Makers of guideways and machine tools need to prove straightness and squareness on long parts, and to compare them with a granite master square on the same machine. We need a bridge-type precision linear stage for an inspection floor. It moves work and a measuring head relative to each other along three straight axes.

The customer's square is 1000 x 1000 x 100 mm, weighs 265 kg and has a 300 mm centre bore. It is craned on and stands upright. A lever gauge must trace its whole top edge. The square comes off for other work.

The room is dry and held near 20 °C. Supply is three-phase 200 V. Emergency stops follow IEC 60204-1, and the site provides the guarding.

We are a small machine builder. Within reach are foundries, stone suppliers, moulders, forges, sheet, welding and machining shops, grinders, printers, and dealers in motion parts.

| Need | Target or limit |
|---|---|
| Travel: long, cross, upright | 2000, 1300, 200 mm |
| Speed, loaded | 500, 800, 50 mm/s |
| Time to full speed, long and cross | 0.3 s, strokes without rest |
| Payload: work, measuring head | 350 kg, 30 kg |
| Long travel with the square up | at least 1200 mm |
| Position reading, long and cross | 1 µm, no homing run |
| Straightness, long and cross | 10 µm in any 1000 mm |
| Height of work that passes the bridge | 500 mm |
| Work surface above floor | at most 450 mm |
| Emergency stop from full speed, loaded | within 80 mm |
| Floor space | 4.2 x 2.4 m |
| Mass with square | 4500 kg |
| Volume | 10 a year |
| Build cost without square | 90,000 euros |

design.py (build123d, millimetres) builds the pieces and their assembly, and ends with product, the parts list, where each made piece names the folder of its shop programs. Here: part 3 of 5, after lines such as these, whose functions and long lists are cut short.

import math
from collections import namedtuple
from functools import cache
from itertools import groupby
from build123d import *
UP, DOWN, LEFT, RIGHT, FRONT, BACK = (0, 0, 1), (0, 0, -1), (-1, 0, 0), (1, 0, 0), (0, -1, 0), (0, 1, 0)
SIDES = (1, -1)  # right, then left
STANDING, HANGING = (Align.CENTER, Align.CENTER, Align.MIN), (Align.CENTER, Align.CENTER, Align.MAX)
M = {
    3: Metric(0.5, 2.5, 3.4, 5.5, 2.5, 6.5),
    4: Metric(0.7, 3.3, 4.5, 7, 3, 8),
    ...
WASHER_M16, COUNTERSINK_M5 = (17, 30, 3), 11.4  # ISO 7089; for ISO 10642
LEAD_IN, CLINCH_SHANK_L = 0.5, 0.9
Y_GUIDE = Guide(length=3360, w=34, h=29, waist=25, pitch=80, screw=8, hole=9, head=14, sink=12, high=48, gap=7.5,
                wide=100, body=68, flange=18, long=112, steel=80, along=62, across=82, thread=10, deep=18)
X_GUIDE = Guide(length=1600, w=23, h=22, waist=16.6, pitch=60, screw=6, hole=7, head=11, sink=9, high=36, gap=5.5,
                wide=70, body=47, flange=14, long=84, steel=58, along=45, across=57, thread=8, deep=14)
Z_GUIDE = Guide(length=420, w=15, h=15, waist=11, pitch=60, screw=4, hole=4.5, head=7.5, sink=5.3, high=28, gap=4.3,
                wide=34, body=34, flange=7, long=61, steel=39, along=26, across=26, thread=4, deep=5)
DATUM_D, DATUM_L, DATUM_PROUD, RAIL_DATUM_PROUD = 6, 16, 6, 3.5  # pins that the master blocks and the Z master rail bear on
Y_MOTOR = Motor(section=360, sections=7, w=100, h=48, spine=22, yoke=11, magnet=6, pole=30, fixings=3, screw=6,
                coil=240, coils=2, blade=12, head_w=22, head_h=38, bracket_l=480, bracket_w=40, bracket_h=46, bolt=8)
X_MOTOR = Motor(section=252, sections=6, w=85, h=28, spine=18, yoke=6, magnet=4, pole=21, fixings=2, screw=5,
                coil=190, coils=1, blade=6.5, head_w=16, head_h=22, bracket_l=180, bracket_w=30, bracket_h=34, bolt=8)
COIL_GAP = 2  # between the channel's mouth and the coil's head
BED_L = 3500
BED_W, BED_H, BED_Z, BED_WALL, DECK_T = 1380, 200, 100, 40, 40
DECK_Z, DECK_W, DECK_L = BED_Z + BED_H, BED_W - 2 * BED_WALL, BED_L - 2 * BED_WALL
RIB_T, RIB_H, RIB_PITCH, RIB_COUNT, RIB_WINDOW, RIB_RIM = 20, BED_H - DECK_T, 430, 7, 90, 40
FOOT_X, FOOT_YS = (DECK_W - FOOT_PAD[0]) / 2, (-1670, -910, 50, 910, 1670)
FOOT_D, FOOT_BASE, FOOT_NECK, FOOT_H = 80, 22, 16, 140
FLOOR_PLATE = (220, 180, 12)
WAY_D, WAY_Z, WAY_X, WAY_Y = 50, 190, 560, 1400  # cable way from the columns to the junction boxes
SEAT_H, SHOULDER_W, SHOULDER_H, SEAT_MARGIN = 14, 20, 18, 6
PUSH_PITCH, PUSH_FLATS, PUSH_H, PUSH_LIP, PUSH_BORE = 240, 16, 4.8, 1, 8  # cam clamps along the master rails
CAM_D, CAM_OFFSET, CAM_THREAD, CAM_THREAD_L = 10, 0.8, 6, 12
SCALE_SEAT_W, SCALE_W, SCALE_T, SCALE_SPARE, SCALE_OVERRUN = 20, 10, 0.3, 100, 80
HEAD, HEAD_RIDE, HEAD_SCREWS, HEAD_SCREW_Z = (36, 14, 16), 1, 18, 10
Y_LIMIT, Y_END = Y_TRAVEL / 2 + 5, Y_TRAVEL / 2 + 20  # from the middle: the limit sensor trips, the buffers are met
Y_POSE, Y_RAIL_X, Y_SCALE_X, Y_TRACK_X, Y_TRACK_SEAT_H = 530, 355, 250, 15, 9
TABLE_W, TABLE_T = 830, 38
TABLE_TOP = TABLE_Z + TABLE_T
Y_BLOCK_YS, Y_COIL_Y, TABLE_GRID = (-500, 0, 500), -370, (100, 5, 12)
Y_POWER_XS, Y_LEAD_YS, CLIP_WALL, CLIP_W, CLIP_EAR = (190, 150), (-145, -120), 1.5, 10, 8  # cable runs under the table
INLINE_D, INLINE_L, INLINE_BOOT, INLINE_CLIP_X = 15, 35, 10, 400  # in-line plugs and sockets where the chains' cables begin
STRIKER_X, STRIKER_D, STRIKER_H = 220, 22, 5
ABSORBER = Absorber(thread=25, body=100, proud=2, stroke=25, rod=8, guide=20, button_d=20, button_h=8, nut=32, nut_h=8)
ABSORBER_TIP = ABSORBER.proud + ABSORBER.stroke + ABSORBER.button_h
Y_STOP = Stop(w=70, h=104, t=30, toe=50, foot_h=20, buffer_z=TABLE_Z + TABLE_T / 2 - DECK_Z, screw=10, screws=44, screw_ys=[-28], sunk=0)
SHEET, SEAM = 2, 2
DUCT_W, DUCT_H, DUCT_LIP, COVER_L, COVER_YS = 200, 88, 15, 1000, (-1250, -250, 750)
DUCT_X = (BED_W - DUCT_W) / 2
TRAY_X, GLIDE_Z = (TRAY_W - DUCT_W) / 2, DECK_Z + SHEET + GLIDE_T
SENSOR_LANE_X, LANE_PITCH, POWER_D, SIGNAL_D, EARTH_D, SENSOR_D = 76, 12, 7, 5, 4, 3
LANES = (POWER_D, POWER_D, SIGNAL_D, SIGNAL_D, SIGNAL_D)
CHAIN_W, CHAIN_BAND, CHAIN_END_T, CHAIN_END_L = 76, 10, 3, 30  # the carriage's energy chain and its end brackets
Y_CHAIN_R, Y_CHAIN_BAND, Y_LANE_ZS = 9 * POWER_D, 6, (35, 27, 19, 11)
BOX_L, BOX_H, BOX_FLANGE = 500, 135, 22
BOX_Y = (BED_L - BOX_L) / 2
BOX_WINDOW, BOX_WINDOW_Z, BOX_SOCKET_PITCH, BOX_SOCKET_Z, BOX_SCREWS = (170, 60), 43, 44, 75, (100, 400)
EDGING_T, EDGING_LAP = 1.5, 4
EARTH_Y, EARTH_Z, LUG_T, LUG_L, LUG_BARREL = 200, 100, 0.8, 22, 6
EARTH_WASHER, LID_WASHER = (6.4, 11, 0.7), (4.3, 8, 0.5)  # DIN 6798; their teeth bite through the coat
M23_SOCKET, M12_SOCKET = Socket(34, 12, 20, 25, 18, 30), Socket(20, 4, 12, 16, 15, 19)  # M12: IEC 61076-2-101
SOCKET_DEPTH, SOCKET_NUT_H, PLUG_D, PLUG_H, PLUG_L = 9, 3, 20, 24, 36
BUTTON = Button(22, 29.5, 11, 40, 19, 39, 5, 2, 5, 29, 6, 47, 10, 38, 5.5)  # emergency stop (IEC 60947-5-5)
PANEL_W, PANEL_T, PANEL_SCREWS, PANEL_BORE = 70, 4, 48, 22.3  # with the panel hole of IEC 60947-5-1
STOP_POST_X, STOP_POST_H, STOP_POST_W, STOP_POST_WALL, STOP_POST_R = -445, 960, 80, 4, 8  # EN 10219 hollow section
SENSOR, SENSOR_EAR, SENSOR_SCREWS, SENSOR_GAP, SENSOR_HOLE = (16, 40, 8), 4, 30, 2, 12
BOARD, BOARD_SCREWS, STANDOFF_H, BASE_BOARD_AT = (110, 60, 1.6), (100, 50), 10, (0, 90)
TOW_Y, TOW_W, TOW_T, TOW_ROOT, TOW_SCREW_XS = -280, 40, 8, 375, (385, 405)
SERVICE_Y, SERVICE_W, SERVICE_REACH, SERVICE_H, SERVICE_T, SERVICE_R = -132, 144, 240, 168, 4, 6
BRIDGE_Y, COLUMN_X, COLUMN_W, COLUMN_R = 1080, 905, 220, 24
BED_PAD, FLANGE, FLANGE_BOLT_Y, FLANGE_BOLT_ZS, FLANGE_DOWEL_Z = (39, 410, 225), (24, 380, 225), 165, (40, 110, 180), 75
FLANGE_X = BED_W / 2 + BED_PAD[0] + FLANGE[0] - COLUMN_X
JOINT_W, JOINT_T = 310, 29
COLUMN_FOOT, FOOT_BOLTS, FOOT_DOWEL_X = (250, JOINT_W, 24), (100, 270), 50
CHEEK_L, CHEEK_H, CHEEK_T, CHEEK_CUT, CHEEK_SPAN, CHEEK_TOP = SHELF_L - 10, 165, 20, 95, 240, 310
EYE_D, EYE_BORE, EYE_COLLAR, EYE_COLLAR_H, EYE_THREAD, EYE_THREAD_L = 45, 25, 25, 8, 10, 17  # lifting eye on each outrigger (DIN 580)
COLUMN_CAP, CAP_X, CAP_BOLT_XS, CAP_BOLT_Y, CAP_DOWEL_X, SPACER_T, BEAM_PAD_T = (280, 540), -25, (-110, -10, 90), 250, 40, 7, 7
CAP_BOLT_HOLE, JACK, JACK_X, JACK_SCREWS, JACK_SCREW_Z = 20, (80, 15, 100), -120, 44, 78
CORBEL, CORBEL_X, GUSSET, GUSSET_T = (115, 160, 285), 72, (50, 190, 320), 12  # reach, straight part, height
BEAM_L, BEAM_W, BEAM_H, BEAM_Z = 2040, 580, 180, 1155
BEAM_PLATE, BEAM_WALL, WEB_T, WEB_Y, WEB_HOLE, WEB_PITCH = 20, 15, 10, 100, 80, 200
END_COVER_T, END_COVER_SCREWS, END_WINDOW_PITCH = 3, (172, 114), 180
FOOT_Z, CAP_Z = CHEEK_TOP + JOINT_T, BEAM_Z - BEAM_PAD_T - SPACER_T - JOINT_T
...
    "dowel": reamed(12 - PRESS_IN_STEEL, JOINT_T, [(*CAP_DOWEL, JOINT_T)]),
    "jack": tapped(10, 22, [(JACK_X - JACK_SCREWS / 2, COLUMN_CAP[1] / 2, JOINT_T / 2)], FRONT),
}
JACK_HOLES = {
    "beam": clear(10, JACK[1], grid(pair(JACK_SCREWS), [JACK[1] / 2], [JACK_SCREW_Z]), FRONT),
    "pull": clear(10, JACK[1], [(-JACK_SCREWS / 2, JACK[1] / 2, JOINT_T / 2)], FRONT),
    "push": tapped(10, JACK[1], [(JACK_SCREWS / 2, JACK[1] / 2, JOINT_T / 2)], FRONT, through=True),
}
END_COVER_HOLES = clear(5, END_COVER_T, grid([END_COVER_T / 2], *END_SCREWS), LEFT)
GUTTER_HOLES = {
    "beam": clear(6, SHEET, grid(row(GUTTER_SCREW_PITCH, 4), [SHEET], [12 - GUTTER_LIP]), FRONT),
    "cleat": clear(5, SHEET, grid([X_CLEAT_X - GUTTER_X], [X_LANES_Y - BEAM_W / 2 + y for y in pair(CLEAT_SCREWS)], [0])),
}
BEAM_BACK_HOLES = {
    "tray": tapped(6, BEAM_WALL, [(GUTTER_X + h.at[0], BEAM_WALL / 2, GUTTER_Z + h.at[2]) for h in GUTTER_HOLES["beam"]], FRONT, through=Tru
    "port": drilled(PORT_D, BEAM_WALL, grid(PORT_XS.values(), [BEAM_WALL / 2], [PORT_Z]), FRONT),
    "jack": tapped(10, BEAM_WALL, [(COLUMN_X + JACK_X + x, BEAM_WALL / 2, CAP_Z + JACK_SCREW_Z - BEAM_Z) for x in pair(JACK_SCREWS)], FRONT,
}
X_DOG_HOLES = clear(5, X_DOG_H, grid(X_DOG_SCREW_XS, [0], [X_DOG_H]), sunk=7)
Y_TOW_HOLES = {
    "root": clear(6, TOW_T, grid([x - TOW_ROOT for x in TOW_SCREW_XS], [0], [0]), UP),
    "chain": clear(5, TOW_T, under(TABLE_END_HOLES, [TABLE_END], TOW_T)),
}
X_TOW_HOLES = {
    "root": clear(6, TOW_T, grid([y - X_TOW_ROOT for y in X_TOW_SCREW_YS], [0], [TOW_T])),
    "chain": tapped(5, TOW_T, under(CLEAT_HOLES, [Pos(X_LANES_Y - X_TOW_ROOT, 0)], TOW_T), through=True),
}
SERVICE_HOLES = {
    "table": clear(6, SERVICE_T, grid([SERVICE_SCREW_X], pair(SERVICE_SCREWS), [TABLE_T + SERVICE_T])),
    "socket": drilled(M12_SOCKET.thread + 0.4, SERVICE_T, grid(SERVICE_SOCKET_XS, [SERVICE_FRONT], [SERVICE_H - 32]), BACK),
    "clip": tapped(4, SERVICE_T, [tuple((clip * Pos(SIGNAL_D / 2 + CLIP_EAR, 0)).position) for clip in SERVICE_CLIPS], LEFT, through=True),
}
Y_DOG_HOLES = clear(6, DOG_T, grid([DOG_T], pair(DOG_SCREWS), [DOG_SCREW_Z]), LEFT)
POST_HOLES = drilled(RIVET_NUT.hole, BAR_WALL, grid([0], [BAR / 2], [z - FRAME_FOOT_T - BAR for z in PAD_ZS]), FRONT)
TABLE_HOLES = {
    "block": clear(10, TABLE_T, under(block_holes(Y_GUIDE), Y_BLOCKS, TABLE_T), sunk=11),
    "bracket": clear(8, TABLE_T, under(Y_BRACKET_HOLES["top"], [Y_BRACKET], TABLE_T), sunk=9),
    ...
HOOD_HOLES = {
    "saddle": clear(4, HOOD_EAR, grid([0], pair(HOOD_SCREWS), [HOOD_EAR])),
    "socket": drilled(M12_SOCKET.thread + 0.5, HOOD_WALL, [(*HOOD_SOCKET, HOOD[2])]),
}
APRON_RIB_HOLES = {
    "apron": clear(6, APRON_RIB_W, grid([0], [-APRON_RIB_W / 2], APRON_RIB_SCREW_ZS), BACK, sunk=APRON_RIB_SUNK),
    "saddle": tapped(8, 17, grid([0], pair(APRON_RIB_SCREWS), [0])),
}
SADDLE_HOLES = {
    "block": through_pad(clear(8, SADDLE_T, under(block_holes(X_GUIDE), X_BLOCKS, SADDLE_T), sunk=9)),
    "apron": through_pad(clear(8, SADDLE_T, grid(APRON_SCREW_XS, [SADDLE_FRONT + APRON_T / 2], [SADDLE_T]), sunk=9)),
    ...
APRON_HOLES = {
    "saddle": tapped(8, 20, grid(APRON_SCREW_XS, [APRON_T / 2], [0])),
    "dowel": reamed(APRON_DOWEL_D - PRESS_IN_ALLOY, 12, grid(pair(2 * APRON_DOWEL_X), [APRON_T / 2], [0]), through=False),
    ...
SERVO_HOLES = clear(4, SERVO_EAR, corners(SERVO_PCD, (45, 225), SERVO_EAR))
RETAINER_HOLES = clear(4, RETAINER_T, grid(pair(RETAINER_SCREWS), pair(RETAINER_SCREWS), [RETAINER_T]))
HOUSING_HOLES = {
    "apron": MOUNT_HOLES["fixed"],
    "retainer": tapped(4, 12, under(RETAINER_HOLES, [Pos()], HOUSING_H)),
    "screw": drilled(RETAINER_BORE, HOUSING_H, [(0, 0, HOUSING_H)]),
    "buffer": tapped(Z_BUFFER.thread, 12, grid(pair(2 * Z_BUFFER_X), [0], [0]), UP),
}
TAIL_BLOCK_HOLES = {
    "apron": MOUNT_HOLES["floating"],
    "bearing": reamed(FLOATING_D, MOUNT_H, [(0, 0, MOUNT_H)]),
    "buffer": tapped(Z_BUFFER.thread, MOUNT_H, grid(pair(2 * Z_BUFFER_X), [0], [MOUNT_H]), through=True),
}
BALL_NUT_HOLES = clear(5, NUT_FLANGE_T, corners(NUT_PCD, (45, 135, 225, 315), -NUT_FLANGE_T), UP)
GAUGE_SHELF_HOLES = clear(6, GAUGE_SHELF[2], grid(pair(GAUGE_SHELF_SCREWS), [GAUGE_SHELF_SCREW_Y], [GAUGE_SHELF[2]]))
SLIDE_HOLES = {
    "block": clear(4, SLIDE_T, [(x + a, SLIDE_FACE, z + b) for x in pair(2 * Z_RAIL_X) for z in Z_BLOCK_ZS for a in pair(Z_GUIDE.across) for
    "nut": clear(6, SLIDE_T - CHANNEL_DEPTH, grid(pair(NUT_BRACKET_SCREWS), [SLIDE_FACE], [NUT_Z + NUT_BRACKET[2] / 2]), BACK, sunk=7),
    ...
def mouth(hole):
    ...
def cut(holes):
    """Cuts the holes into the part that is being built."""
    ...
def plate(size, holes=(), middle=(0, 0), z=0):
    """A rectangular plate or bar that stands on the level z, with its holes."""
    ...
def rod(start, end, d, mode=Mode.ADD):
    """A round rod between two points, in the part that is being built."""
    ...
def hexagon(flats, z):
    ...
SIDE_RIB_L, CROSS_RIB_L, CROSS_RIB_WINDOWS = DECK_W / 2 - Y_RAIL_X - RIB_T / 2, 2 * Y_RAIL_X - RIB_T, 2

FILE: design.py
def make_window_edging():
    with BuildPart() as part:
        with BuildSketch(Plane.XZ):
            RectangleRounded(*[size + 2 * EDGING_LAP for size in BOX_WINDOW], 6 + EDGING_LAP)
            RectangleRounded(*[size - 2 * EDGING_T for size in BOX_WINDOW], 6 - EDGING_T, mode=Mode.SUBTRACT)
        extrude(amount=SHEET / 2 + EDGING_T, both=True)
        with BuildSketch(Plane.XZ):  # the groove for the sheet
            Rectangle(DUCT_W, BOX_H)
            RectangleRounded(*BOX_WINDOW, 6, mode=Mode.SUBTRACT)
        extrude(amount=SHEET / 2, both=True, mode=Mode.SUBTRACT)
    return part.part


def make_dowel(d, length):
    with BuildPart() as part:
        Cylinder(d / 2, length, align=STANDING)
        chamfer(part.edges().filter_by(GeomType.CIRCLE), d / 10)
    return part.part


def make_nut(d, flats, high):
    with BuildPart() as part:
        extrude(hexagon(flats, 0), high)
        Hole(d / 2)
    return part.part


def make_ring(bore, outside, wide):
    with BuildPart() as part:
        Cylinder(outside / 2, wide, align=STANDING)
        Hole(bore / 2)
    return part.part


def make_inner_ring(bore, outside):
    """With its balls; cage and seals are left out"""
    with BuildPart() as part:
        add(make_ring(bore, bore + 2 * RACE_T, BEARING_W))
        with Locations((0, 0, BEARING_W / 2)):
            with PolarLocations((bore + outside) / 4, BALLS):
                Sphere(BALL_D / 2)
    return part.part


def make_outer_ring(bore, outside):
    with BuildPart() as part:
        add(make_ring(outside - 2 * RACE_T, outside, BEARING_W))
        with Locations((0, 0, BEARING_W / 2)):
            Torus((bore + outside) / 4, BALL_D / 2 + 0.03, mode=Mode.SUBTRACT)
    return part.part


def make_levelling_foot():
    with BuildPart() as part:
        Cylinder(FOOT_D / 2, FOOT_BASE, align=STANDING)
        chamfer(part.edges().sort_by(Axis.Z)[-1], FOOT_BASE / 2)
        extrude(hexagon(M[20].head, FOOT_BASE), FOOT_NECK)
        Cylinder(10, FOOT_H, align=STANDING)
    return part.part


def make_eye_bolt():
    with BuildPart() as part:
        Cylinder(EYE_COLLAR / 2, EYE_COLLAR_H, align=STANDING)
        Cylinder(EYE_THREAD / 2, EYE_THREAD_L, align=HANGING)
        with Locations((0, 0, (EYE_D + EYE_COLLAR_H) / 2)):
            Torus((EYE_D + EYE_BORE) / 4, (EYE_D - EYE_BORE) / 4, rotation=(0, 90, 0))
    return part.part


def rail_section(guide, play=0):
    w, n, h = guide.w / 2 + play, guide.waist / 2 + play, guide.h
    with BuildSketch(Plane.YZ) as section:
        Polygon((0, 0), (w, 0), (w, 0.45 * h), (n, 0.58 * h), (n, 0.68 * h), (w, 0.8 * h), (w, 0.95 * h + play), (w - 0.05 * h, h + play), (0, h + play), align=None)
        mirror(about=Plane.YZ)
    return section.sketch


def make_rail(guide):
    with BuildPart() as part:
        extrude(rail_section(guide), guide.length / 2, both=True)
        cut(rail_holes(guide))
    return part.part


def make_block(guide):
    with BuildPart() as part:
        with Locations((0, 0, guide.high)):
            Box(guide.steel, guide.body, guide.high - guide.gap, align=HANGING)
            Box(guide.steel, guide.wide, guide.flange, align=HANGING)
        with Locations((0, 0, guide.gap)):  # end caps with their seals
            Box(guide.long, guide.body - 2, guide.high - guide.gap - 2, align=STANDING)
        reach, level = nipple_reach(guide), guide.h + 1
        with Locations((0, 0, level)):  # an elbow turns the grease nipple toward the mounting face
            Box(reach + guide.screw / 2, guide.screw, guide.screw, align=(Align.MIN, Align.CENTER, Align.MIN))
        rod((reach, 0, level), (reach, 0, guide.high - 1), 0.8 * guide.screw)
        extrude(rail_section(guide, 0.05), guide.long, both=True, mode=Mode.SUBTRACT)
        cut(block_holes(guide))
    return part.part


def make_magnet_track(motor):
    room = motor.w - motor.spine
    with BuildPart() as part:
        with BuildSketch(Plane.YZ):
            Rectangle(motor.w, motor.h, align=Align.MIN)
            with Locations((0, motor.yoke)):
                Rectangle(room, motor.h - 2 * motor.yoke, align=Align.MIN, mode=Mode.SUBTRACT)
        extrude(amount=motor.section / 2 - 0.25, both=True)
        with Locations(*grid(row(motor.pole, motor.section // motor.pole), [room / 2 - 2], [motor.yoke, motor.h - motor.yoke - motor.magnet])):
            Box(motor.pole - 4, room - 6, motor.magnet, align=STANDING)
        cut(track_holes(motor))
    return part.part


def make_coil(motor):
    with BuildPart() as part:
        with BuildSketch(Plane.YZ):
            with Locations((-COIL_GAP, motor.h / 2)):
                Rectangle(motor.head_w, motor.head_h, align=(Align.MAX, Align.CENTER))
                Rectangle(motor.w - motor.spine - COIL_GAP, motor.blade, align=(Align.MIN, Align.CENTER))
        extrude(amount=motor.coil / 2 - 0.5, both=True)
        cut(coil_holes(motor))
    return part.part


def make_scale(travel):
    return plate((travel + 2 * SCALE_OVERRUN, SCALE_W, SCALE_T))


def make_read_head():
    return plate(HEAD, HEAD_HOLES)


def make_sensor():
    with BuildPart() as part:
        Box(SENSOR[0], SENSOR[1], SENSOR_EAR, align=STANDING)
        fillet(part.edges().filter_by(Axis.Z), 3)
        Box(SENSOR[0], SENSOR[1] / 2, SENSOR[2], align=STANDING)
        cut(SENSOR_HOLES)
    return part.part


def make_buffer(buffer):
    with BuildPart() as part:
        Cylinder(buffer.d / 2, buffer.h, align=STANDING)
        Cylinder(buffer.thread / 2, buffer.stud, align=HANGING)
    return part.part


def make_absorber():
    """Threaded all along; the stop's face is at z = 0. The button bottoms on its end."""
    a = ABSORBER
    with BuildPart() as part:
        with Locations((0, 0, a.proud)):
            Cylinder(a.thread / 2, a.body, align=HANGING)
            chamfer(part.edges().filter_by(GeomType.CIRCLE), 2 * LEAD_IN)
            Hole(a.rod / 2 + 0.02, a.guide + a.stroke + 1)
    return part.part


def make_absorber_rod():
    a = ABSORBER
    with BuildPart() as part:
        with Locations((0, 0, ABSORBER_TIP)):
            Cylinder(a.button_d / 2, a.button_h, align=HANGING)
            chamfer(part.edges().sort_by(Axis.Z)[-1], 2 * LEAD_IN)
            Cylinder(a.rod / 2, a.button_h + a.stroke + a.guide, align=HANGING)
    return part.part


def make_earth_lug():
    with BuildPart() as part:
        with BuildSketch():
            Circle(EARTH_WASHER[1] / 2)
            Rectangle(LUG_BARREL - 1, LUG_L * 2 / 3, align=(Align.CENTER, Align.MAX))
            Circle(EARTH_WASHER[0] / 2, mode=Mode.SUBTRACT)
        extrude(amount=LUG_T)
        rod((0, -LUG_L / 2, LUG_BARREL / 2 + LUG_T / 2), (0, -LUG_L, LUG_BARREL / 2 + LUG_T / 2), LUG_BARREL)
    return part.part


def make_port_grommet():
    with BuildPart() as part:
        Cylinder(PORT_D / 2 + GROMMET_LIP, GROMMET_LIP, align=STANDING)
        Cylinder(PORT_D / 2, BEAM_WALL, align=HANGING)
        with Locations((0, 0, -BEAM_WALL)):  # the bead that springs out behind the plate
            Cylinder(PORT_D / 2 + GROMMET_LIP / 2, GROMMET_LIP, align=HANGING)
        Hole(GROMMET_BORE / 2)
        chamfer(part.edges().group_by(Axis.Z)[0] + part.edges().group_by(Axis.Z)[-1], 1)
    return part.part


def make_socket(socket):
    with BuildPart() as part:
        Cylinder(socket.flange / 2, socket.face, align=STANDING)
        chamfer(part.edges().sort_by(Axis.Z)[-1], 1)
        Cylinder(socket.thread / 2, socket.tail, align=HANGING)
        with Locations((0, 0, socket.face)):
            Hole(socket.mouth / 2, SOCKET_DEPTH)
    return part.part


def make_probe_plug():
    with BuildPart() as part:
        Cylinder(M12_SOCKET.mouth / 2, SOCKET_DEPTH - 1, align=HANGING)
        Cylinder(PLUG_D / 2, PLUG_H + PLUG_D / 2, align=STANDING)
        fillet(part.edges().sort_by(Axis.Z)[-1], 2)
        rod((0, 0, PLUG_H), (0, -PLUG_L, PLUG_H), PLUG_D - 6)
    return part.part


def make_stop_body():
    b = BUTTON
    with BuildPart() as part:
        Cylinder(b.collar / 2, b.collar_h, align=STANDING)
        fillet(part.edges().group_by(Axis.Z)[-1], 1.2)
        Cylinder(b.d / 2, b.max_panel + b.nut_h + 2, align=HANGING)
        with Locations((0, 0, b.collar_h)):
            Cylinder(0.41 * b.d + 0.15, 2 * b.travel + 2, mode=Mode.SUBTRACT)
    return part.part


def make_stop_head():
    b = BUTTON
    with BuildPart() as part:
        with Locations((0, 0, b.rise)):
            Cylinder(b.head / 2, b.head_h, align=HANGING)
        fillet(part.edges().group_by(Axis.Z)[-1], b.head_h / 2)
        fillet(part.edges().group_by(Axis.Z)[0], 1.5)
        with Locations((0, 0, b.collar_h - 0.8)):
            Cylinder(0.41 * b.d, b.rise - b.collar_h - 2, align=STANDING)
        with BuildSketch(Plane.XY.offset(b.rise)):  # arrows that show the way to turn
            for angle in (0, 120, 240):
                SlotArc(CenterArc((0, 0), 0.19 * b.head, angle, 60), 0.035 * b.head)
                with Locations(Location(corners(0.38 * b.head, [angle], 0)[0], (0, 0, angle + 30))):
                    RegularPolygon(0.07 * b.head, 3)
        extrude(amount=-0.7, mode=Mode.SUBTRACT)
    return part.part


def make_stop_nut():
    b = BUTTON
    with BuildPart() as part:
        with Locations((0, 0, -b.panel - b.nut_h / 2)):
            Cylinder(b.nut / 2, b.nut_h)
            with PolarLocations(b.nut / 2, 12):
                Cylinder(0.05 * b.nut, b.nut_h, mode=Mode.SUBTRACT)
            Cylinder(b.d / 2, b.nut_h, mode=Mode.SUBTRACT)
    return part.part


def make_stop_contacts():
    b = BUTTON
    top = -b.max_panel - b.nut_h - 2
    with BuildPart() as part:
        with Locations((0, 0, top - 3)):
            Box(b.collar, b.collar, 6)
        fillet(part.edges().filter_by(Axis.Z), 2)
        with Locations(*grid(pair(b.block_w), [0], [top - 6])):
            Box(b.block_w - 0.3, b.block_l, b.deep + top - 6, align=HANGING)
        with Locations(*grid(pair(b.block_w), pair(b.block_l), [8 - b.deep])):  # the wires go in at the blocks' ends
            Box(4.5, 12, 4.5, mode=Mode.SUBTRACT)
        with Locations(*grid(pair(b.block_w), pair(b.block_l - 10), [-b.deep])):  # sunk terminal screws
            Cylinder(b.screw / 2 + 0.5, 6, mode=Mode.SUBTRACT)
            with Locations((0, 0, 2.2)):
                Cylinder(b.screw / 2, 2.4)
            with Locations((0, 0, 1)):
                Box(b.screw, 1, 1.6, mode=Mode.SUBTRACT)
    return part.part


def make_standoff():
    flats, stud, undercut = M[3].head, 6, 1.5 * M[3].pitch
    with BuildPart() as part:
        Cylinder(0.59 * flats, STANDOFF_H, align=STANDING)
        chamfer(part.edges().filter_by(GeomType.CIRCLE), 0.08 * flats)
        with BuildSketch():
            RegularPolygon(flats / 2, 6, major_radius=False, rotation=30)
        extrude(amount=STANDOFF_H, mode=Mode.INTERSECT)
        rod((0, 0, STANDOFF_H), (0, 0, STANDOFF_H - stud), 3, Mode.SUBTRACT)
        rod((0, 0, 0), (0, 0, -undercut), 3 - 1.3 * M[3].pitch)
        rod((0, 0, -undercut), (0, 0, -stud), 3)
        chamfer(part.edges().group_by(Axis.Z)[0], 0.6 * M[3].pitch)
    return part.part


def make_ball_screw():
    with BuildPart() as part:
        Cylinder(SCREW_D / 2, SCREW_L, align=HANGING)
        Cylinder(TAIL_D / 2, SCREW_L + TAIL_L, align=HANGING)
        Cylinder(JOURNAL_D / 2, JOURNAL_L, align=STANDING)
        Cylinder(DRIVE_D / 2, JOURNAL_L + DRIVE_L, align=STANDING)
        ends = part.edges().filter_by(GeomType.CIRCLE).sort_by(Axis.Z)
        chamfer([ends[0], ends[-1]], LEAD_IN)
        with BuildSketch(Plane.XY.offset(-SCREW_L - BEARING_W)):
            Circle(TAIL_D)
            Circle(CLIP_GROOVE / 2, mode=Mode.SUBTRACT)
        extrude(amount=-1.1, mode=Mode.SUBTRACT)  # DIN 471 groove
    return part.part


def make_ball_nut():
    with BuildPart() as part:
        with BuildSketch():
            Circle(NUT_FLANGE / 2)
            Rectangle(NUT_FLANGE, NUT_FLATS, mode=Mode.INTERSECT)
        extrude(amount=-NUT_FLANGE_T)
        Cylinder(NUT_D / 2 - 0.02, NUT_L - NUT_FLANGE_T, align=STANDING)
        chamfer(part.edges().sort_by(Axis.Z)[-1], 0.8)
        Hole(SCREW_D / 2)
        cut(BALL_NUT_HOLES)
    return part.part


def make_circlip():
    with BuildPart() as part:
        with BuildSketch():
            Circle(CLIP_GROOVE / 2 + 1.8)
            Circle(CLIP_GROOVE / 2, mode=Mode.SUBTRACT)
            Rectangle(2.4, TAIL_D, align=(Align.CENTER, Align.MAX), mode=Mode.SUBTRACT)
        extrude(amount=-1)
    return part.part


def make_coupling():
    with BuildPart() as part:
        Cylinder(COUPLING_D / 2, COUPLING_L, align=STANDING)
        with BuildSketch(Plane.XY.offset(COUPLING_L / 2)):  # the disc pack between the hubs
            Circle(COUPLING_D / 2)
            Circle(COUPLING_D / 2 - 2, mode=Mode.SUBTRACT)
        extrude(amount=3, both=True, mode=Mode.SUBTRACT)
        Hole(SERVO_SHAFT / 2)
        Cylinder(DRIVE_D / 2, COUPLING_L / 2, align=STANDING, mode=Mode.SUBTRACT)
    return part.part


def make_servo():
    """Stator, brake and encoder in one case."""
    with BuildPart() as part:
        Box(SERVO_W, SERVO_W, SERVO_L, align=STANDING)
        chamfer(part.edges().filter_by(Axis.Z), 2)
        with Locations(*[h.at for h in SERVO_HOLES]):
            Box(9, 9, SERVO_L, align=STANDING, mode=Mode.SUBTRACT)
        Cylinder(SERVO_PILOT / 2 - 0.02, 2.5, align=HANGING)
        with Locations((0, 0, SERVO_PLUG_Z)):  # keyed plugs: power and brake on the left, encoder on the right
            Box(*SERVO_PLUGS)
        rod((0, 0, -SERVO_SHAFT_L), (0, 0, ROTOR_END + 1), SERVO_SHAFT + 0.1, Mode.SUBTRACT)
        rod((0, 0, ROTOR_ZS[0] - 1), (0, 0, ROTOR_ZS[1] + 1), ROTOR_D + 1, Mode.SUBTRACT)
        cut(SERVO_HOLES)
    return part.part


def make_servo_rotor():
    with BuildPart() as part:
        rod((0, 0, -SERVO_SHAFT_L), (0, 0, ROTOR_END), SERVO_SHAFT)
        rod((0, 0, ROTOR_ZS[0]), (0, 0, ROTOR_ZS[1]), ROTOR_D)
        chamfer(part.edges().sort_by(Axis.Z)[0], LEAD_IN)
    return part.part


def make_master_square():
    with BuildPart() as part:
        with BuildSketch(Plane.XZ):
            Rectangle(SQUARE, SQUARE)
            Circle(SQUARE_BORE / 2, mode=Mode.SUBTRACT)
            with PolarLocations(SQUARE_PITCH / 2, 4):
                Circle(SQUARE_HOLE / 2, mode=Mode.SUBTRACT)
        extrude(amount=SQUARE_T / 2, both=True)
        chamfer(part.faces().filter_by(Axis.Y).edges(), SQUARE_CHAMFER)
        with Locations(Plane.XZ.offset(SQUARE_T / 2)):
            with GridLocations(SQUARE_PITCH, SQUARE_PITCH, 2, 2):
                Hole(INSERT_D / 2 + 0.05, INSERT_L)
    return part.part


def make_clamp_bar():
    return plate((CLAMP_BAR[0], CLAMP_ENDS[1] - CLAMP_ENDS[0], CLAMP_BAR[1]), middle=(0, sum(CLAMP_ENDS) / 2), z=-CLAMP_BAR[1] / 2)


def clamp_jaw(outline, boss=None):
    """A moulded jaw whose face, at y = 0, carries the pad."""
    with BuildPart() as part:
        with BuildSketch(Plane.YZ) as side:
            Polygon(*outline, align=None)
            fillet(side.vertices(), 8)
        extrude(amount=CLAMP_T / 2, both=True)
        fillet(part.faces().filter_by(Axis.X).edges(), 6)
        if boss:
            rod(*[(x, *boss) for x in pair(CLAMP_T + 2 * GRIP_BOSS_H)], GRIP_BOSS_D)
            fillet(part.edges().group_by(Axis.X)[0] + part.edges().group_by(Axis.X)[-1], GRIP_BOSS_H - 1)
        with BuildSketch(Plane.XZ):
            Rectangle(*CLAMP_BAR)
        extrude(amount=CLAMP_ENDS[0], both=True, mode=Mode.SUBTRACT)
    return part.part


def make_clamp_grip():
    return clamp_jaw(GRIP_OUTLINE, GRIP_BOSS_AT)


def make_clamp_head():
    return clamp_jaw(JAW_OUTLINE)


def make_clamp_trigger():
    with BuildPart() as part:
        with BuildSketch(Plane.YZ) as side:
            Polygon(*TRIGGER_OUTLINE, align=None)
            fillet(side.vertices().sort_by(Axis.Y)[2:], 4)
        extrude(amount=CLAMP_T / 4, both=True)
    return part.part


def make_clamp_pad():
    with BuildPart() as part:
        with BuildSketch(Plane.XZ):
            RectangleRounded(CLAMP_PAD[0], CLAMP_PAD[2], 8)
        extrude(amount=CLAMP_PAD[1])
    return part.part


def toward(start, end, distance):
    return Vector(start) + (Vector(end) - Vector(start)).normalized() * distance


STAND_CUFF_END = toward(STAND_BALL, STAND_ELBOW, STAND_CUFF)
STAND_STUDS = {  # where each stud begins, and what it points at
    "base": ((0, 0, STAND_BASE[2]), (0, 0, 0)),
    "cuff": (STAND_CUFF_END, STAND_BALL),
    "elbow": ((STAND_HUB, *STAND_ELBOW[1:]), STAND_ELBOW),
    "wrist": (STAND_WRIST, STAND_ELBOW),
    "switch": ((STAND_BASE[0] / 2, 0, STAND_BASE[2] / 2), (0, 0, STAND_BASE[2] / 2)),
}


def stud(name):
    rod(STAND_STUDS[name][0], toward(*STAND_STUDS[name], STAND_STUD_L), STAND_STUD)


def stud_hole(name):
    rod(STAND_STUDS[name][0], toward(*STAND_STUDS[name], STAND_STUD_L + 3), STAND_STUD, Mode.SUBTRACT)


def make_stand_base():
    with BuildPart() as part:
        with BuildSketch(Plane.YZ) as section:
            Rectangle(*STAND_BASE[1:], align=(Align.CENTER, Align.MIN))
            chamfer(section.vertices().group_by(Axis.Y)[-1], 3)
            Polygon((-12, 0), (12, 0), (0, 8), align=None, mode=Mode.SUBTRACT)
        extrude(amount=STAND_BASE[0] / 2, both=True)
        stud_hole("base")
        stud_hole("switch")
    return part.part


def make_stand_switch():
    with BuildPart() as part:
        Cylinder(14, 5, align=STANDING)
        Box(26, 7, 16, align=STANDING)
        fillet(part.edges().group_by(Axis.Z)[-1], 2)
        Cylinder(STAND_STUD / 2, STAND_STUD_L, align=HANGING)
    return part.part


def make_stand_swivel():
    with BuildPart() as part:
        with Locations(STAND_BALL):
            Sphere(15)
        rod((0, 0, STAND_BASE[2]), STAND_BALL, 16)
        rod(STAND_BALL, STAND_CUFF_END, 24)
        stud("base")
        stud_hole("cuff")
    return part.part


def make_stand_arm():
    """Both limbs and the elbow that locks them."""
    with BuildPart() as part:
        rod(Vector(STAND_ELBOW) - (STAND_HUB, 0, 0), Vector(STAND_ELBOW) + (STAND_HUB, 0, 0), 32)
        rod(STAND_CUFF_END, toward(STAND_ELBOW, STAND_BALL, 8), 18)
        rod(STAND_WRIST, toward(STAND_ELBOW, STAND_WRIST, 8), 18)
        stud("cuff")
        stud_hole("elbow")
        stud_hole("wrist")
    return part.part


def make_stand_knob():
    with BuildPart() as part:
        Cylinder(9, 16, align=STANDING)
        Cylinder(STAND_STUD / 2, STAND_STUD_L, align=HANGING)
        with BuildSketch(Plane.XY.offset(16)) as star:
            Circle(24)
            with PolarLocations(28, 6):
                Circle(9, mode=Mode.SUBTRACT)
            fillet(star.vertices(), 2)
        extrude(amount=20)
    return part.part


def make_probe():
    tip = (0, PROBE_REACH, TABLE_TOP + SQUARE + PROBE_BALL / 2 - STAND.position.Z)
    swivel = toward(STAND_WRIST, STAND_ELBOW, -14)
    with BuildPart() as part:
        rod(STAND_WRIST, swivel, 16)
        stud("wrist")
        with Locations(swivel):
            Sphere(12)
        rod(swivel, PROBE_NOSE, 18)
        rod(toward(PROBE_NOSE, swivel, 3), tip, 2)
        with Locations(tip):
            Sphere(PROBE_BALL / 2)
    return part.part


# ---------------------------------------------------------------- places of the copies


def within(places, *inner):
    return [place * spot for place in places for spot in inner]


def copies(piece, places):
    return [place * piece for place in places]


def heads(places, holes, lift=0):
    """Where a screw's head bears in each hole of the pieces at these places."""
    return within(places, *[mouth(h) * Pos(0, 0, lift - (h.sink[1] if h.sink else 0)) for h in holes])


AT = {}
ALONG_BED, OVER = Rot(0, 0, -90), Rot(180, 0, 0)
Y_SEATS = [Pos(s * Y_RAIL_X, 0, DECK_Z) * ALONG_BED for s in SIDES]
X_SEATS = [BEAM * Pos(0, y) for y in (X_FRONT_Y, X_REAR_Y)]
Y_TRACK, X_TRACK = Pos(Y_TRACK_X, Y_COIL_Y, DECK_Z + Y_TRACK_SEAT_H) * Rot(0, 0, 90), BEAM * Pos(0, X_TRACK_Y, SEAT_H)
RIB_YS, RIB_Z = row(RIB_PITCH, RIB_COUNT), BED_Z + RIB_H / 2

AT["Floor plate"] = [Pos(s * FOOT_X, y) for s in SIDES for y in FOOT_YS]
AT["Levelling foot"] = within(AT["Floor plate"], Pos(0, 0, FLOOR_PLATE[2]))
AT["Foot nut"] = within(AT["Floor plate"], Pos(0, 0, BED_Z) * OVER)
AT["Foot pad"] = within(AT["Floor plate"], Pos(0, 0, BED_Z))
AT["Bed side"] = [Pos(s * (BED_W - BED_WALL) / 2, 0, BED_Z) for s in SIDES]
AT["Bed pad"] = within(COLUMNS, Pos(FLANGE_X - FLANGE[0] - BED_PAD[0] / 2, 0, BED_Z))
AT["Long rib"] = [Pos(s * Y_RAIL_X, 0, BED_Z) for s in SIDES]
AT["Cross rib"] = [Pos(0, y, RIB_Z) for y in RIB_YS]
AT["Side rib"] = [Pos(s * (DECK_W - SIDE_RIB_L) / 2, y, RIB_Z) for s in SIDES for y in RIB_YS]

for axis, guide, seats, motor, track in (("Y", Y_GUIDE, Y_SEATS, Y_MOTOR, Y_TRACK), ("X", X_GUIDE, X_SEATS, X_MOTOR, X_TRACK)):
    AT[f"{axis} rail"] = within(seats, Pos(0, 0, SEAT_H))
    AT[f"{axis} rail screw"] = heads(AT[f"{axis} rail"], rail_holes(guide))
    AT[f"{axis} push plate"] = [seats[1] * Pos(hole.at) * Pos(CAM_OFFSET, 0) for hole in push_holes(guide)]
    AT[f"{axis} push screw"] = within(AT[f"{axis} push plate"], Pos(-CAM_OFFSET, 0, PUSH_LIP))
    AT[f"{axis} magnet track"] = [track * Pos(x, 0) for x in row(motor.section, motor.sections)]
    AT[f"{axis} track screw"] = heads(AT[f"{axis} magnet track"], track_holes(motor))

AT["Y end stop"], AT["X end stop"], AT["Square end stop"] = Y_STOPS, within([BEAM], *X_STOPS), [SQUARE_STOP]
for name, stop in (("Y", Y_STOP), ("X", X_STOP), ("Square", X_STOP)):
    AT[f"{name} stop screw"] = heads(AT[f"{name} end stop"], stop_holes(stop)["foot"])
    AT[f"{name} buffer"] = AT[f"{name} buffer rod"] = heads(AT[f"{name} end stop"], stop_holes(stop)["buffer"])
    AT[f"{name} buffer nut"] = within(AT[f"{name} buffer"], Pos(0, 0, -stop.t - ABSORBER.nut_h))
AT["Square sensor screw"] = heads([SQUARE_SENSOR], SENSOR_HOLES)
AT["Y block"], AT["Y block screw"] = within([TABLE], *Y_BLOCKS), heads([TABLE], TABLE_HOLES["block"])
AT["Y coil"] = [Y_TRACK * Pos(Y_POSE + x, 0) for x in row(Y_MOTOR.coil, Y_MOTOR.coils)]
AT["Y coil screw"], AT["Y bracket screw"] = heads([TABLE * Y_BRACKET], Y_BRACKET_HOLES["coil"]), heads([TABLE], TABLE_HOLES["bracket"])
READERS = {"Y": TABLE * Y_READER, "X": CARRIAGE * X_READER}
for axis, guide in (("Y", Y_GUIDE), ("X", X_GUIDE)):
    AT[f"{axis} read head"] = [READERS[axis] * Pos(0, 0, HEAD_RIDE - guide.high)]
    AT[f"{axis} head screw"] = heads(AT[f"{axis} read head"], HEAD_HOLES)
AT["Y head bracket screw"], AT["X head bracket screw"] = heads([TABLE], TABLE_HOLES["head"]), heads([CARRIAGE], SADDLE_HOLES["head"])
AT["Striker"], AT["Frame pin"] = heads([TABLE], TABLE_HOLES["striker"]), heads([TABLE], TABLE_HOLES["pin"], -19.5)
AT["Striker screw"] = within(AT["Striker"], Pos(0, 0, STRIKER_H - 0.1))
AT["Frame screw"], AT["Table datum pin"] = heads([TABLE], TABLE_HOLES["frame"], FRAME_FOOT_T), heads([TABLE], TABLE_HOLES["datum"], DATUM_PROUD - DATUM_L)
AT["Power clip"], AT["Signal clip"], AT["Plug clip"] = (within([TABLE], *clips) for clips in (POWER_CLIPS, SIGNAL_CLIPS, INLINE_CLIPS))
AT["Clip screw"], AT["Groove cover screw"] = heads([TABLE], TABLE_HOLES["clip"], 2 * CLIP_WALL), heads([TABLE * UNDER_GROOVE], GROOVE_COVER_HOLES)
Y_INLINES = [TABLE * Pos(s * TABLE_W / 2, clip.position.Y, -INLINE_D / 2 - CLIP_WALL) * Rot(0, 90 * s, 0) for s, clip in zip((1, 1, -1), INLINE_CLIPS)]
X_INLINES = [Pos(GUTTER_INLINE_XS[k % 2], BRIDGE_Y + X_LANES_Y + y, BEAM_Z + GUTTER_Z + INLINE_D / 2) * Rot(0, 90, 0) for k, y in enumerate(row(LANE_PITCH, len(LANES)))]
for name, places in (("Table power", Y_INLINES[:2]), ("Table signal", Y_INLINES[2:]), ("Beam power", X_INLINES[:2]), ("Beam signal", X_INLINES[2:])):
    AT[f"{name} plug"] = AT[f"{name} socket"] = places
AT["Y tow arm"] = [TABLE * Pos(s * TOW_ROOT, TOW_Y, -TOW_T) * about(s) for s in SIDES]
AT["Y tow screw"] = heads(AT["Y tow arm"], Y_TOW_HOLES["root"])
AT["Table chain end"], AT["Table chain screw"] = within(AT["Y tow arm"], TABLE_END), heads(AT["Y tow arm"], Y_TOW_HOLES["chain"])
SERVICES = [TABLE * Pos(s * TABLE_W / 2, SERVICE_Y) * about(s) for s in SIDES]
AT["Service screw"], AT["Y dog screw"] = heads(SERVICES, SERVICE_HOLES["table"]), heads(SERVICES[1:], Y_DOG_HOLES)
AT["Service clip"] = within(SERVICES[:1], *SERVICE_CLIPS)
AT["Service clip screw"] = heads(AT["Service clip"], clip_holes(SIGNAL_D))
AT["Service socket"] = heads(SERVICES[:1], SERVICE_HOLES["socket"])
AT["Service socket nut"] = within(AT["Service socket"], Pos(0, 0, -SERVICE_T - SOCKET_NUT_H))

AT["Duct tray"], AT["Duct cover"], AT["Cover bracket"] = DUCTS, DUCTS[:3], HANGERS
SENSOR_COVERS = ("Front limit cover", "Home cover", "Rear limit cover")
AT["Glide plate"], AT["Duct chain end"] = within(DUCTS, Pos(0, 0, SHEET)), within(DUCTS[1::3], DUCT_END)
AT["Tray screw"], AT["Duct chain screw"] = heads(AT["Glide plate"], GLIDE_HOLES["deck"], -0.1), heads(AT["Duct chain end"], DUCT_END_HOLES)
AT["Cover bracket screw"], AT["Cover screw"] = heads(HANGERS, HANGER_HOLES["foot"]), heads(DUCTS, COVER_HOLES)
AT["Y sensor"] = [duct * sensor for duct, sensor in zip(DUCTS[3:], Y_SENSORS)]
AT["Y sensor screw"] = heads(AT["Y sensor"], SENSOR_HOLES)
AT["Y sensor nut"] = within(AT["Y sensor screw"], Pos(0, 0, -SENSOR_EAR - SHEET) * OVER)
AT["Duct cap"] = [Pos(s * DUCT_X, -BED_L / 2, DECK_Z) for s in SIDES]

AT["Panel screw"], AT["Stop post screw"] = heads(AT["Duct cap"], DUCT_CAP_HOLES), within(heads([STOP_POST], STOP_POST_HOLES["bed"], -STOP_POST_WALL), OVER)
AT["Box screw"], AT["Box cover washer"] = heads(BOXES, POWER_BOX_HOLES["deck"]), heads(BOXES, LID_HOLES["screw"])
AT["Box cover screw"] = within(AT["Box cover washer"], Pos(0, 0, LID_WASHER[2]))
AT["Box cover nut"] = within(AT["Box cover washer"], Pos(0, 0, -2 * SHEET) * OVER)
AT["Window edging"] = within(BOXES, Pos(0, (SHEET - BOX_L) / 2, BOX_WINDOW_Z))
AT["Earth washer"] = heads(BOXES[:1], POWER_BOX_HOLES["earth"]) + heads(BOXES[1:], SIGNAL_BOX_HOLES["earth"])
AT["Earth lug"], AT["Earth screw"] = (within(AT["Earth washer"], Pos(0, 0, EARTH_WASHER[2] + z)) for z in (0, LUG_T))
AT["Cover earth screw"] = heads(BOXES[:1], LID_HOLES["earth"])
AT["Cover earth washer"] = [BOXES[0] * Pos(SHEET - DUCT_W / 2, EARTH_Y, EARTH_Z) * Rot(0, 90, 0)]
AT["Cover earth lug"], AT["Cover earth nut"] = (within(AT["Cover earth washer"], Pos(0, 0, EARTH_WASHER[2] + z)) for z in (0, LUG_T))
AT["Power socket"], AT["Signal socket"] = (heads([box], POWER_BOX_HOLES["socket"]) for box in BOXES)
AT["Cover socket"] = heads(BOXES[:1], LID_HOLES["socket"])
for socket in ("Power socket", "Signal socket", "Cover socket"):
    AT[f"{socket} nut"] = within(AT[socket], Pos(0, 0, -SHEET - SOCKET_NUT_H))
for board, place in (("Base", BOXES[1] * Pos(*BASE_BOARD_AT, SHEET)), ("Carriage", CARRIAGE * Pos(*HOOD_AT, SADDLE_T))):
    AT[f"{board} board"] = [place * Pos(0, 0, STANDOFF_H)]
    AT[f"{board} standoff"] = heads([place], BOARD_HOLES, -BOARD[2])
    AT[f"{board} board screw"] = heads(AT[f"{board} board"], BOARD_HOLES)

AT["Outrigger flange"] = within(COLUMNS, Pos(FLANGE_X - FLANGE[0] / 2, 0, BED_Z))
AT["Outrigger cheek"] = within(COLUMNS, *[Pos(FLANGE_X, y, CHEEK_TOP) for y in pair(CHEEK_SPAN + CHEEK_T)])
AT["Outrigger skin"], AT["Outrigger top"] = within(COLUMNS, Pos(FLANGE_X, 0, CHEEK_TOP)), within(COLUMNS, Pos(0, 0, CHEEK_TOP))
AT["Flange bolt"], AT["Flange dowel"] = heads(AT["Outrigger flange"], FLANGE_HOLES["bolt"]), heads(AT["Outrigger flange"], FLANGE_HOLES["dowel"], -FLANGE[0])
AT["Eye bolt"] = heads(AT["Outrigger top"], OUTRIGGER_TOP_HOLES["eye"])
AT["Column foot"], AT["Column tube"], AT["Column cap"], AT["Column spacer"] = (within(COLUMNS, Pos(0, 0, z)) for z in (FOOT_Z, TUBE_Z, CAP_Z, CAP_Z + JOINT_T))
AT["Corbel"] = within(COLUMNS, *[Pos(x, s * COLUMN_W / 2, CAP_Z) * Rot(0, 0, 90 * s) for s in SIDES for x in pair(2 * CORBEL_X)])
AT["Gusset"] = within(COLUMNS, *[Pos(-COLUMN_W / 2, y, CAP_Z) * about(-1) for y in pair(2 * CORBEL_X)])
AT["Foot bolt"], AT["Foot dowel"] = heads(AT["Column foot"], COLUMN_FOOT_HOLES["bolt"]), heads(AT["Column foot"], COLUMN_FOOT_HOLES["dowel"], -COLUMN_FOOT[2])
AT["Beam washer"], AT["Beam dowel"] = heads(AT["Column cap"], COLUMN_CAP_HOLES["bolt"]), heads(AT["Column cap"][1:], COLUMN_CAP_HOLES["dowel"], -JOINT_T)
AT["Beam bolt"], AT["Beam pad"] = within(AT["Beam washer"], Pos(0, 0, WASHER_M16[2])), within(AT["Column spacer"], Pos(0, 0, SPACER_T))
JACK_PLATE = COLUMNS[0] * Pos(JACK_X, (BEAM_W + JACK[1]) / 2, CAP_Z)
AT["Jack plate screw"], AT["Pulling screw"] = heads([JACK_PLATE], JACK_HOLES["beam"]), heads([JACK_PLATE], JACK_HOLES["pull"])
AT["Pushing screw"] = heads([JACK_PLATE], JACK_HOLES["push"], 40 - JACK[1] - (BEAM_W - COLUMN_CAP[1]) / 2)
AT["Stop panel"] = heads(AT["Column tube"], COLUMN_TUBE_HOLES["button"]) + heads([STOP_POST], STOP_POST_HOLES["button"])
AT["Stop body"] = AT["Stop head"] = AT["Stop contacts"] = heads(AT["Stop panel"], PANEL_HOLES["button"])
AT["Stop nut"], AT["Stop panel screw"] = within(AT["Stop body"], Pos(0, 0, BUTTON.panel - PANEL_T)), heads(AT["Stop panel"], PANEL_HOLES["screw"])
AT["Beam web"] = [BEAM * Pos(0, s * WEB_Y, -BEAM_H / 2) for s in SIDES]
AT["Beam end"] = [BEAM * about(s) * Pos((BEAM_L - BEAM_WALL) / 2, 0, BEAM_PLATE - BEAM_H) for s in SIDES]
AT["End cover"] = within(AT["Beam end"], Pos((BEAM_WALL + END_COVER_T) / 2, 0))
AT["End cover screw"] = heads(AT["End cover"], END_COVER_HOLES)
AT["Way bush"] = [column * edge for edge in (Pos(DECK_W / 2 - COLUMN_X, 0, WAY_Z) * Rot(0, -90, 0), Pos(FLANGE_X, 0, WAY_Z) * Rot(0, 90, 0), Pos(0, 0, BEAM_Z + BEAM_PLATE)) for column in COLUMNS]
AT["X dog"] = within([BEAM], *X_DOGS)
AT["X dog screw"], AT["Beam tray screw"] = heads(AT["X dog"], X_DOG_HOLES), heads([GUTTER], GUTTER_HOLES["beam"])
AT["Beam cleat"] = [Pos(X_CLEAT_X, BRIDGE_Y + X_LANES_Y, BEAM_Z + GUTTER_Z) * Rot(0, 0, 90)]
AT["Beam cleat nut"] = within(heads([GUTTER], GUTTER_HOLES["cleat"], -SHEET), OVER)
AT["Beam back"] = [BEAM * Pos(0, (BEAM_W - BEAM_WALL) / 2, -BEAM_H)]
AT["Port grommet"] = heads(AT["Beam back"], BEAM_BACK_HOLES["port"])

X_BRACKET, X_TOW = CARRIAGE * Pos(0, X_BRACKET_Y), CARRIAGE * Pos(X_TOW_X, X_TOW_ROOT, SADDLE_T) * Rot(0, 0, 90)
BOARD_HOOD = CARRIAGE * Pos(*HOOD_AT, SADDLE_T)
PROBE_SOCKET = BOARD_HOOD * Pos(*HOOD_SOCKET, HOOD[2])
PROBE_PLUG = PROBE_SOCKET * Pos(0, 0, M12_SOCKET.face)
AT["X block"], AT["X block screw"] = within([CARRIAGE], *X_BLOCKS), heads([CARRIAGE], SADDLE_HOLES["block"])
AT["X coil screw"], AT["X bracket screw"] = heads([X_BRACKET], X_BRACKET_HOLES["coil"]), heads([CARRIAGE], SADDLE_HOLES["bracket"])
AT["X sensor"] = within([CARRIAGE], *X_SENSORS)
AT["X sensor screw"], AT["X tow screw"] = heads(AT["X sensor"], SENSOR_HOLES), heads([X_TOW], X_TOW_HOLES["root"])
AT["Carriage cleat"] = [X_TOW * Pos(X_LANES_Y - X_TOW_ROOT, 0, TOW_T)]
AT["Hood screw"] = heads([BOARD_HOOD], HOOD_HOLES["saddle"])
for end in ("Beam", "Carriage"):
    AT[f"{end} chain end"] = [Pos(cleat.position) * Rot(0, 0, -90) for cleat in AT[f"{end} cleat"]]
    AT[f"{end} cleat screw"] = heads(AT[f"{end} cleat"], CLEAT_HOLES, CHAIN_END_T)
AT["Apron screw"], AT["Apron dowel"] = heads([CARRIAGE], SADDLE_HOLES["apron"]), heads([APRON], APRON_HOLES["dowel"], -11)
AT["Apron rib"] = within([CARRIAGE], *APRON_RIBS)
AT["Rib screw"], AT["Rib top screw"] = heads(AT["Apron rib"], APRON_RIB_HOLES["apron"]), heads([CARRIAGE], SADDLE_HOLES["rib"])
AT["Saddle datum pin"], AT["Slide datum pin"] = (heads([place], holes["datum"], DATUM_PROUD - DATUM_L) for place, holes in ((CARRIAGE, SADDLE_HOLES), (APRON, SLIDE_HOLES)))
AT["Rail datum pin"] = heads([APRON], APRON_HOLES["datum"], RAIL_DATUM_PROUD - DATUM_L)
AT["Z rail"] = [APRON * Pos(s * Z_RAIL_X, 0, Z_RAIL_Z) * UPRIGHT for s in SIDES]
AT["Z rail screw"] = heads(AT["Z rail"], rail_holes(Z_GUIDE))
AT["Z block"] = [APRON * Pos(s * Z_RAIL_X, 0, z) * UPRIGHT for s in SIDES for z in Z_BLOCK_ZS]
AT["Z block screw"], AT["Nut bracket screw"] = heads([APRON], SLIDE_HOLES["block"]), heads([APRON], SLIDE_HOLES["nut"])
HOUSING, TAIL_BLOCK = (SPINDLE * Pos(0, 0, MOUNT_ZS[end]) for end in ("fixed", "floating"))
AT["Mount screw"] = heads([APRON], APRON_HOLES["mount"])
AT["Z buffer"] = heads([TAIL_BLOCK], TAIL_BLOCK_HOLES["buffer"]) + heads([HOUSING], HOUSING_HOLES["buffer"])
AT["Z sensor"] = [APRON * Pos(Z_FITTING_X, 0, z) * Rot(90, 0, 0) for z in Z_SENSOR_ZS]
AT["Z sensor screw"] = heads(AT["Z sensor"], SENSOR_HOLES)
SERVO, RETAINER, BALL_NUT, TAIL = (SPINDLE * Pos(0, 0, z) for z in (SERVO_Z, SCREW_Z + 2 * BEARING_W, NUT_Z, SCREW_Z - SCREW_L - BEARING_W))
AT["Fixed bearing inner"] = AT["Fixed bearing outer"] = [SPINDLE * Pos(0, 0, SCREW_Z + z) for z in (0, BEARING_W)]
AT["Bearing nut"] = [RETAINER * Pos(0, 0, RING_L + k * LOCK_NUT_H) * Rot(0, 0, 30 * k) for k in range(2)]  # the second locks the first
AT["Servo screw"], AT["Retainer screw"], AT["Ball nut screw"] = heads([SERVO], SERVO_HOLES), heads([RETAINER], RETAINER_HOLES), heads([BALL_NUT], BALL_NUT_HOLES)
AT["Z flag screw"] = heads([APRON], SLIDE_HOLES["flag"], FLAG_T)
AT["Shelf screw"] = heads([SHELF], GAUGE_SHELF_HOLES)

RUNNER_Z = FRAME_FOOT_T + BAR / 2
AT["Frame foot"] = within(FRAMES, *[Pos(s * (FRAME_SPAN + FRAME_FOOT_W) / 2, -FRAME_L / 2) * about(s) for s in SIDES])
AT["Frame runner"] = within(FRAMES, *[Pos(s * FRAME_SIDE, -FRAME_L / 2, RUNNER_Z) for s in SIDES])
AT["Frame post"] = within(FRAMES, *[Pos(s * FRAME_SIDE, -BAR / 2, RUNNER_Z + BAR / 2) for s in SIDES])
BRACE_Z = RUNNER_Z + BAR / 2 + BRACE_RUN / 2 * math.tan(math.radians(BRACE_ANGLE))
AT["Frame brace"] = within(FRAMES, *[Pos(s * FRAME_SIDE, -BAR - BRACE_RUN / 2, BRACE_Z) * Rot(BRACE_ANGLE, 0, 0) for s in SIDES])
AT["Frame crossbar"] = within(FRAMES, Pos(0, BAR - FRAME_L, RUNNER_Z))
AT["Frame top plate"], AT["Frame tie"] = (within(FRAMES, Pos(0, -FRAME_PLATE_T / 2, z)) for z in (TOP_PLATE_Z, TIE_Z))
AT["Rivet nut"], AT["Frame pad"] = heads(AT["Frame post"], POST_HOLES), heads(AT["Frame post"], POST_HOLES, RIVET_NUT.head_t)
AT["Tube plug"] = within(AT["Frame runner"], Pos(0, -FRAME_L / 2) * Rot(90, 0, 0)) + within(AT["Frame post"], Pos(0, 0, FRAME_H - FRAME_FOOT_T - BAR))
STONE = FIXTURE * Pos(0, 0, SQUARE / 2)
AT["Square insert"] = [STONE * Pos(x, INSERT_L - SQUARE_T / 2, z) * Rot(90, 0, 0) for x in pair(SQUARE_PITCH) for z in pair(SQUARE_PITCH)]
JAW = Pos(0, -CLAMP_GRIP - CLAMP_PAD[1])
AT["Clamp bar"], AT["Clamp head"] = CLAMPS, within(CLAMPS, about(-1) * JAW)
AT["Clamp grip"] = AT["Clamp trigger"] = within(CLAMPS, JAW)
AT["Clamp pad"] = within(CLAMPS, *[about(s) * Pos(0, -CLAMP_GRIP, -CLAMP_THROAT) for s in SIDES])

# ---------------------------------------------------------------- cable runs

Y_SLACK, X_SLACK = COVER_YS[1] - TOW_Y + Y_END + 3 * CHAIN_END_L, X_CLEAT_X - X_TOW_X + X_END + 3 * CHAIN_END_L


def spot(place, *at):
    return (place * Pos(*at)).position


def run(body, d, *corners, radius=None):
    """Points and directions along straights that are joined by bends of a little over three diameters."""
    corners = [Vector(c) for c in corners]
    ways = [(b - a).normalized() for a, b in zip(corners, corners[1:])]
    points = [(corners[0], ways[0])]
    for corner, a, b in zip(corners[1:], ways, ways[1:]):
        reach = (radius or 3.4 * d) * math.tan(math.radians(a.get_angle(b)) / 2)
        points += [(corner - a * reach, a), (corner + b * reach, b)]
    return [[body, [round(v, 2) for v in p], [round(v, 4) for v in way]] for p, way in [*points, (corners[-1], ways[-1])]]


def loop(body, moving, fixed, way, length):
    """A rolling loop from the moving end to the fixed one; length is that of its two straights together."""
    way = Vector(way)
    along = (fixed - moving).dot(way)
    across, bend = fixed - moving - way * along, moving + way * (length + along) / 2
    crown = bend + (across + way * across.length) / 2
    return [[on, list(p), list(w)] for on, p, w in ((body, bend, way), ("frame", crown, across.normalized()), ("frame", bend + across, -way))]


def cable(d, *runs):
    finish = {EARTH_D: "green plastic", SENSOR_D: "grey plastic"}.get(d, "black plastic")
    return {"d": d, "finish": finish, "through": [point for part in runs for point in part]}


def into(socket, lead=45):
    """The last two corners of a cable that ends in an M23 socket."""
    return spot(socket, 0, 0, -M23_SOCKET.tail - lead), spot(socket, 0, 0, -M23_SOCKET.tail)


def table_cable(side, lane, socket, *start):
    """From the table's edge through the duct's slot, round the chain and on to the junction box."""
    d, slot, high = LANES[lane], start[-1], DECK_Z + 25
    moving, fixed = (spot(AT[f"{end} chain end"][SIDES.index(side)], 0, 0, Y_LANE_ZS[lane]) for end in ("Table", "Duct"))
    table = [*start, (moving.X, slot.Y, slot.Z), (moving.X, slot.Y - 60, moving.Z), moving]
    x, low = fixed.X - side * LANE_PITCH * (len(Y_LANE_ZS) - lane), GLIDE_Z + d / 2
    frame = [fixed, fixed + (0, 40, 0), (x, fixed.Y + 120, fixed.Z), (x, fixed.Y + 220, low), (x, BOX_Y - BOX_L, low),
             (x, BOX_Y - BOX_L / 2 - 30, high), (x, BOX_Y - 40, high), *into(socket)]
    return cable(d, run("table", d, *table), loop("table", moving, fixed, FRONT, Y_SLACK), run("frame", d, *frame))


def table_leads(side, lane, socket, *start):
    """The lead of a coil or read head, as far as its plug under the table's edge, and the chain's cable from there."""
    d, inline = LANES[lane], Y_INLINES[lane]
    lead = [*[spot(TABLE, *p) for p in start], spot(inline, 0, 0, -2 * INLINE_L), spot(inline, 0, 0, -INLINE_L)]
    return [cable(d, run("table", d, *lead)), table_cable(side, lane, socket, spot(inline, 0, 0, INLINE_L))]


def down_column(side, o, z):
    """From the level z down a column, through the outrigger and along under the deck; o is the cable's place in the bundle."""
    column, way = side * COLUMN_X, side * WAY_X
    return [Vector(p) + (o, o, o) for p in ((column, BRIDGE_Y, z - o), (column, BRIDGE_Y, WAY_Z), (way, BRIDGE_Y, WAY_Z), (way, WAY_Y, WAY_Z))]


def over_deck(side, o):
    """Where the cable has come up into a junction box."""
    return Vector(side * WAY_X, WAY_Y, DECK_Z + BOX_SOCKET_Z + 20) + (o, o, o)
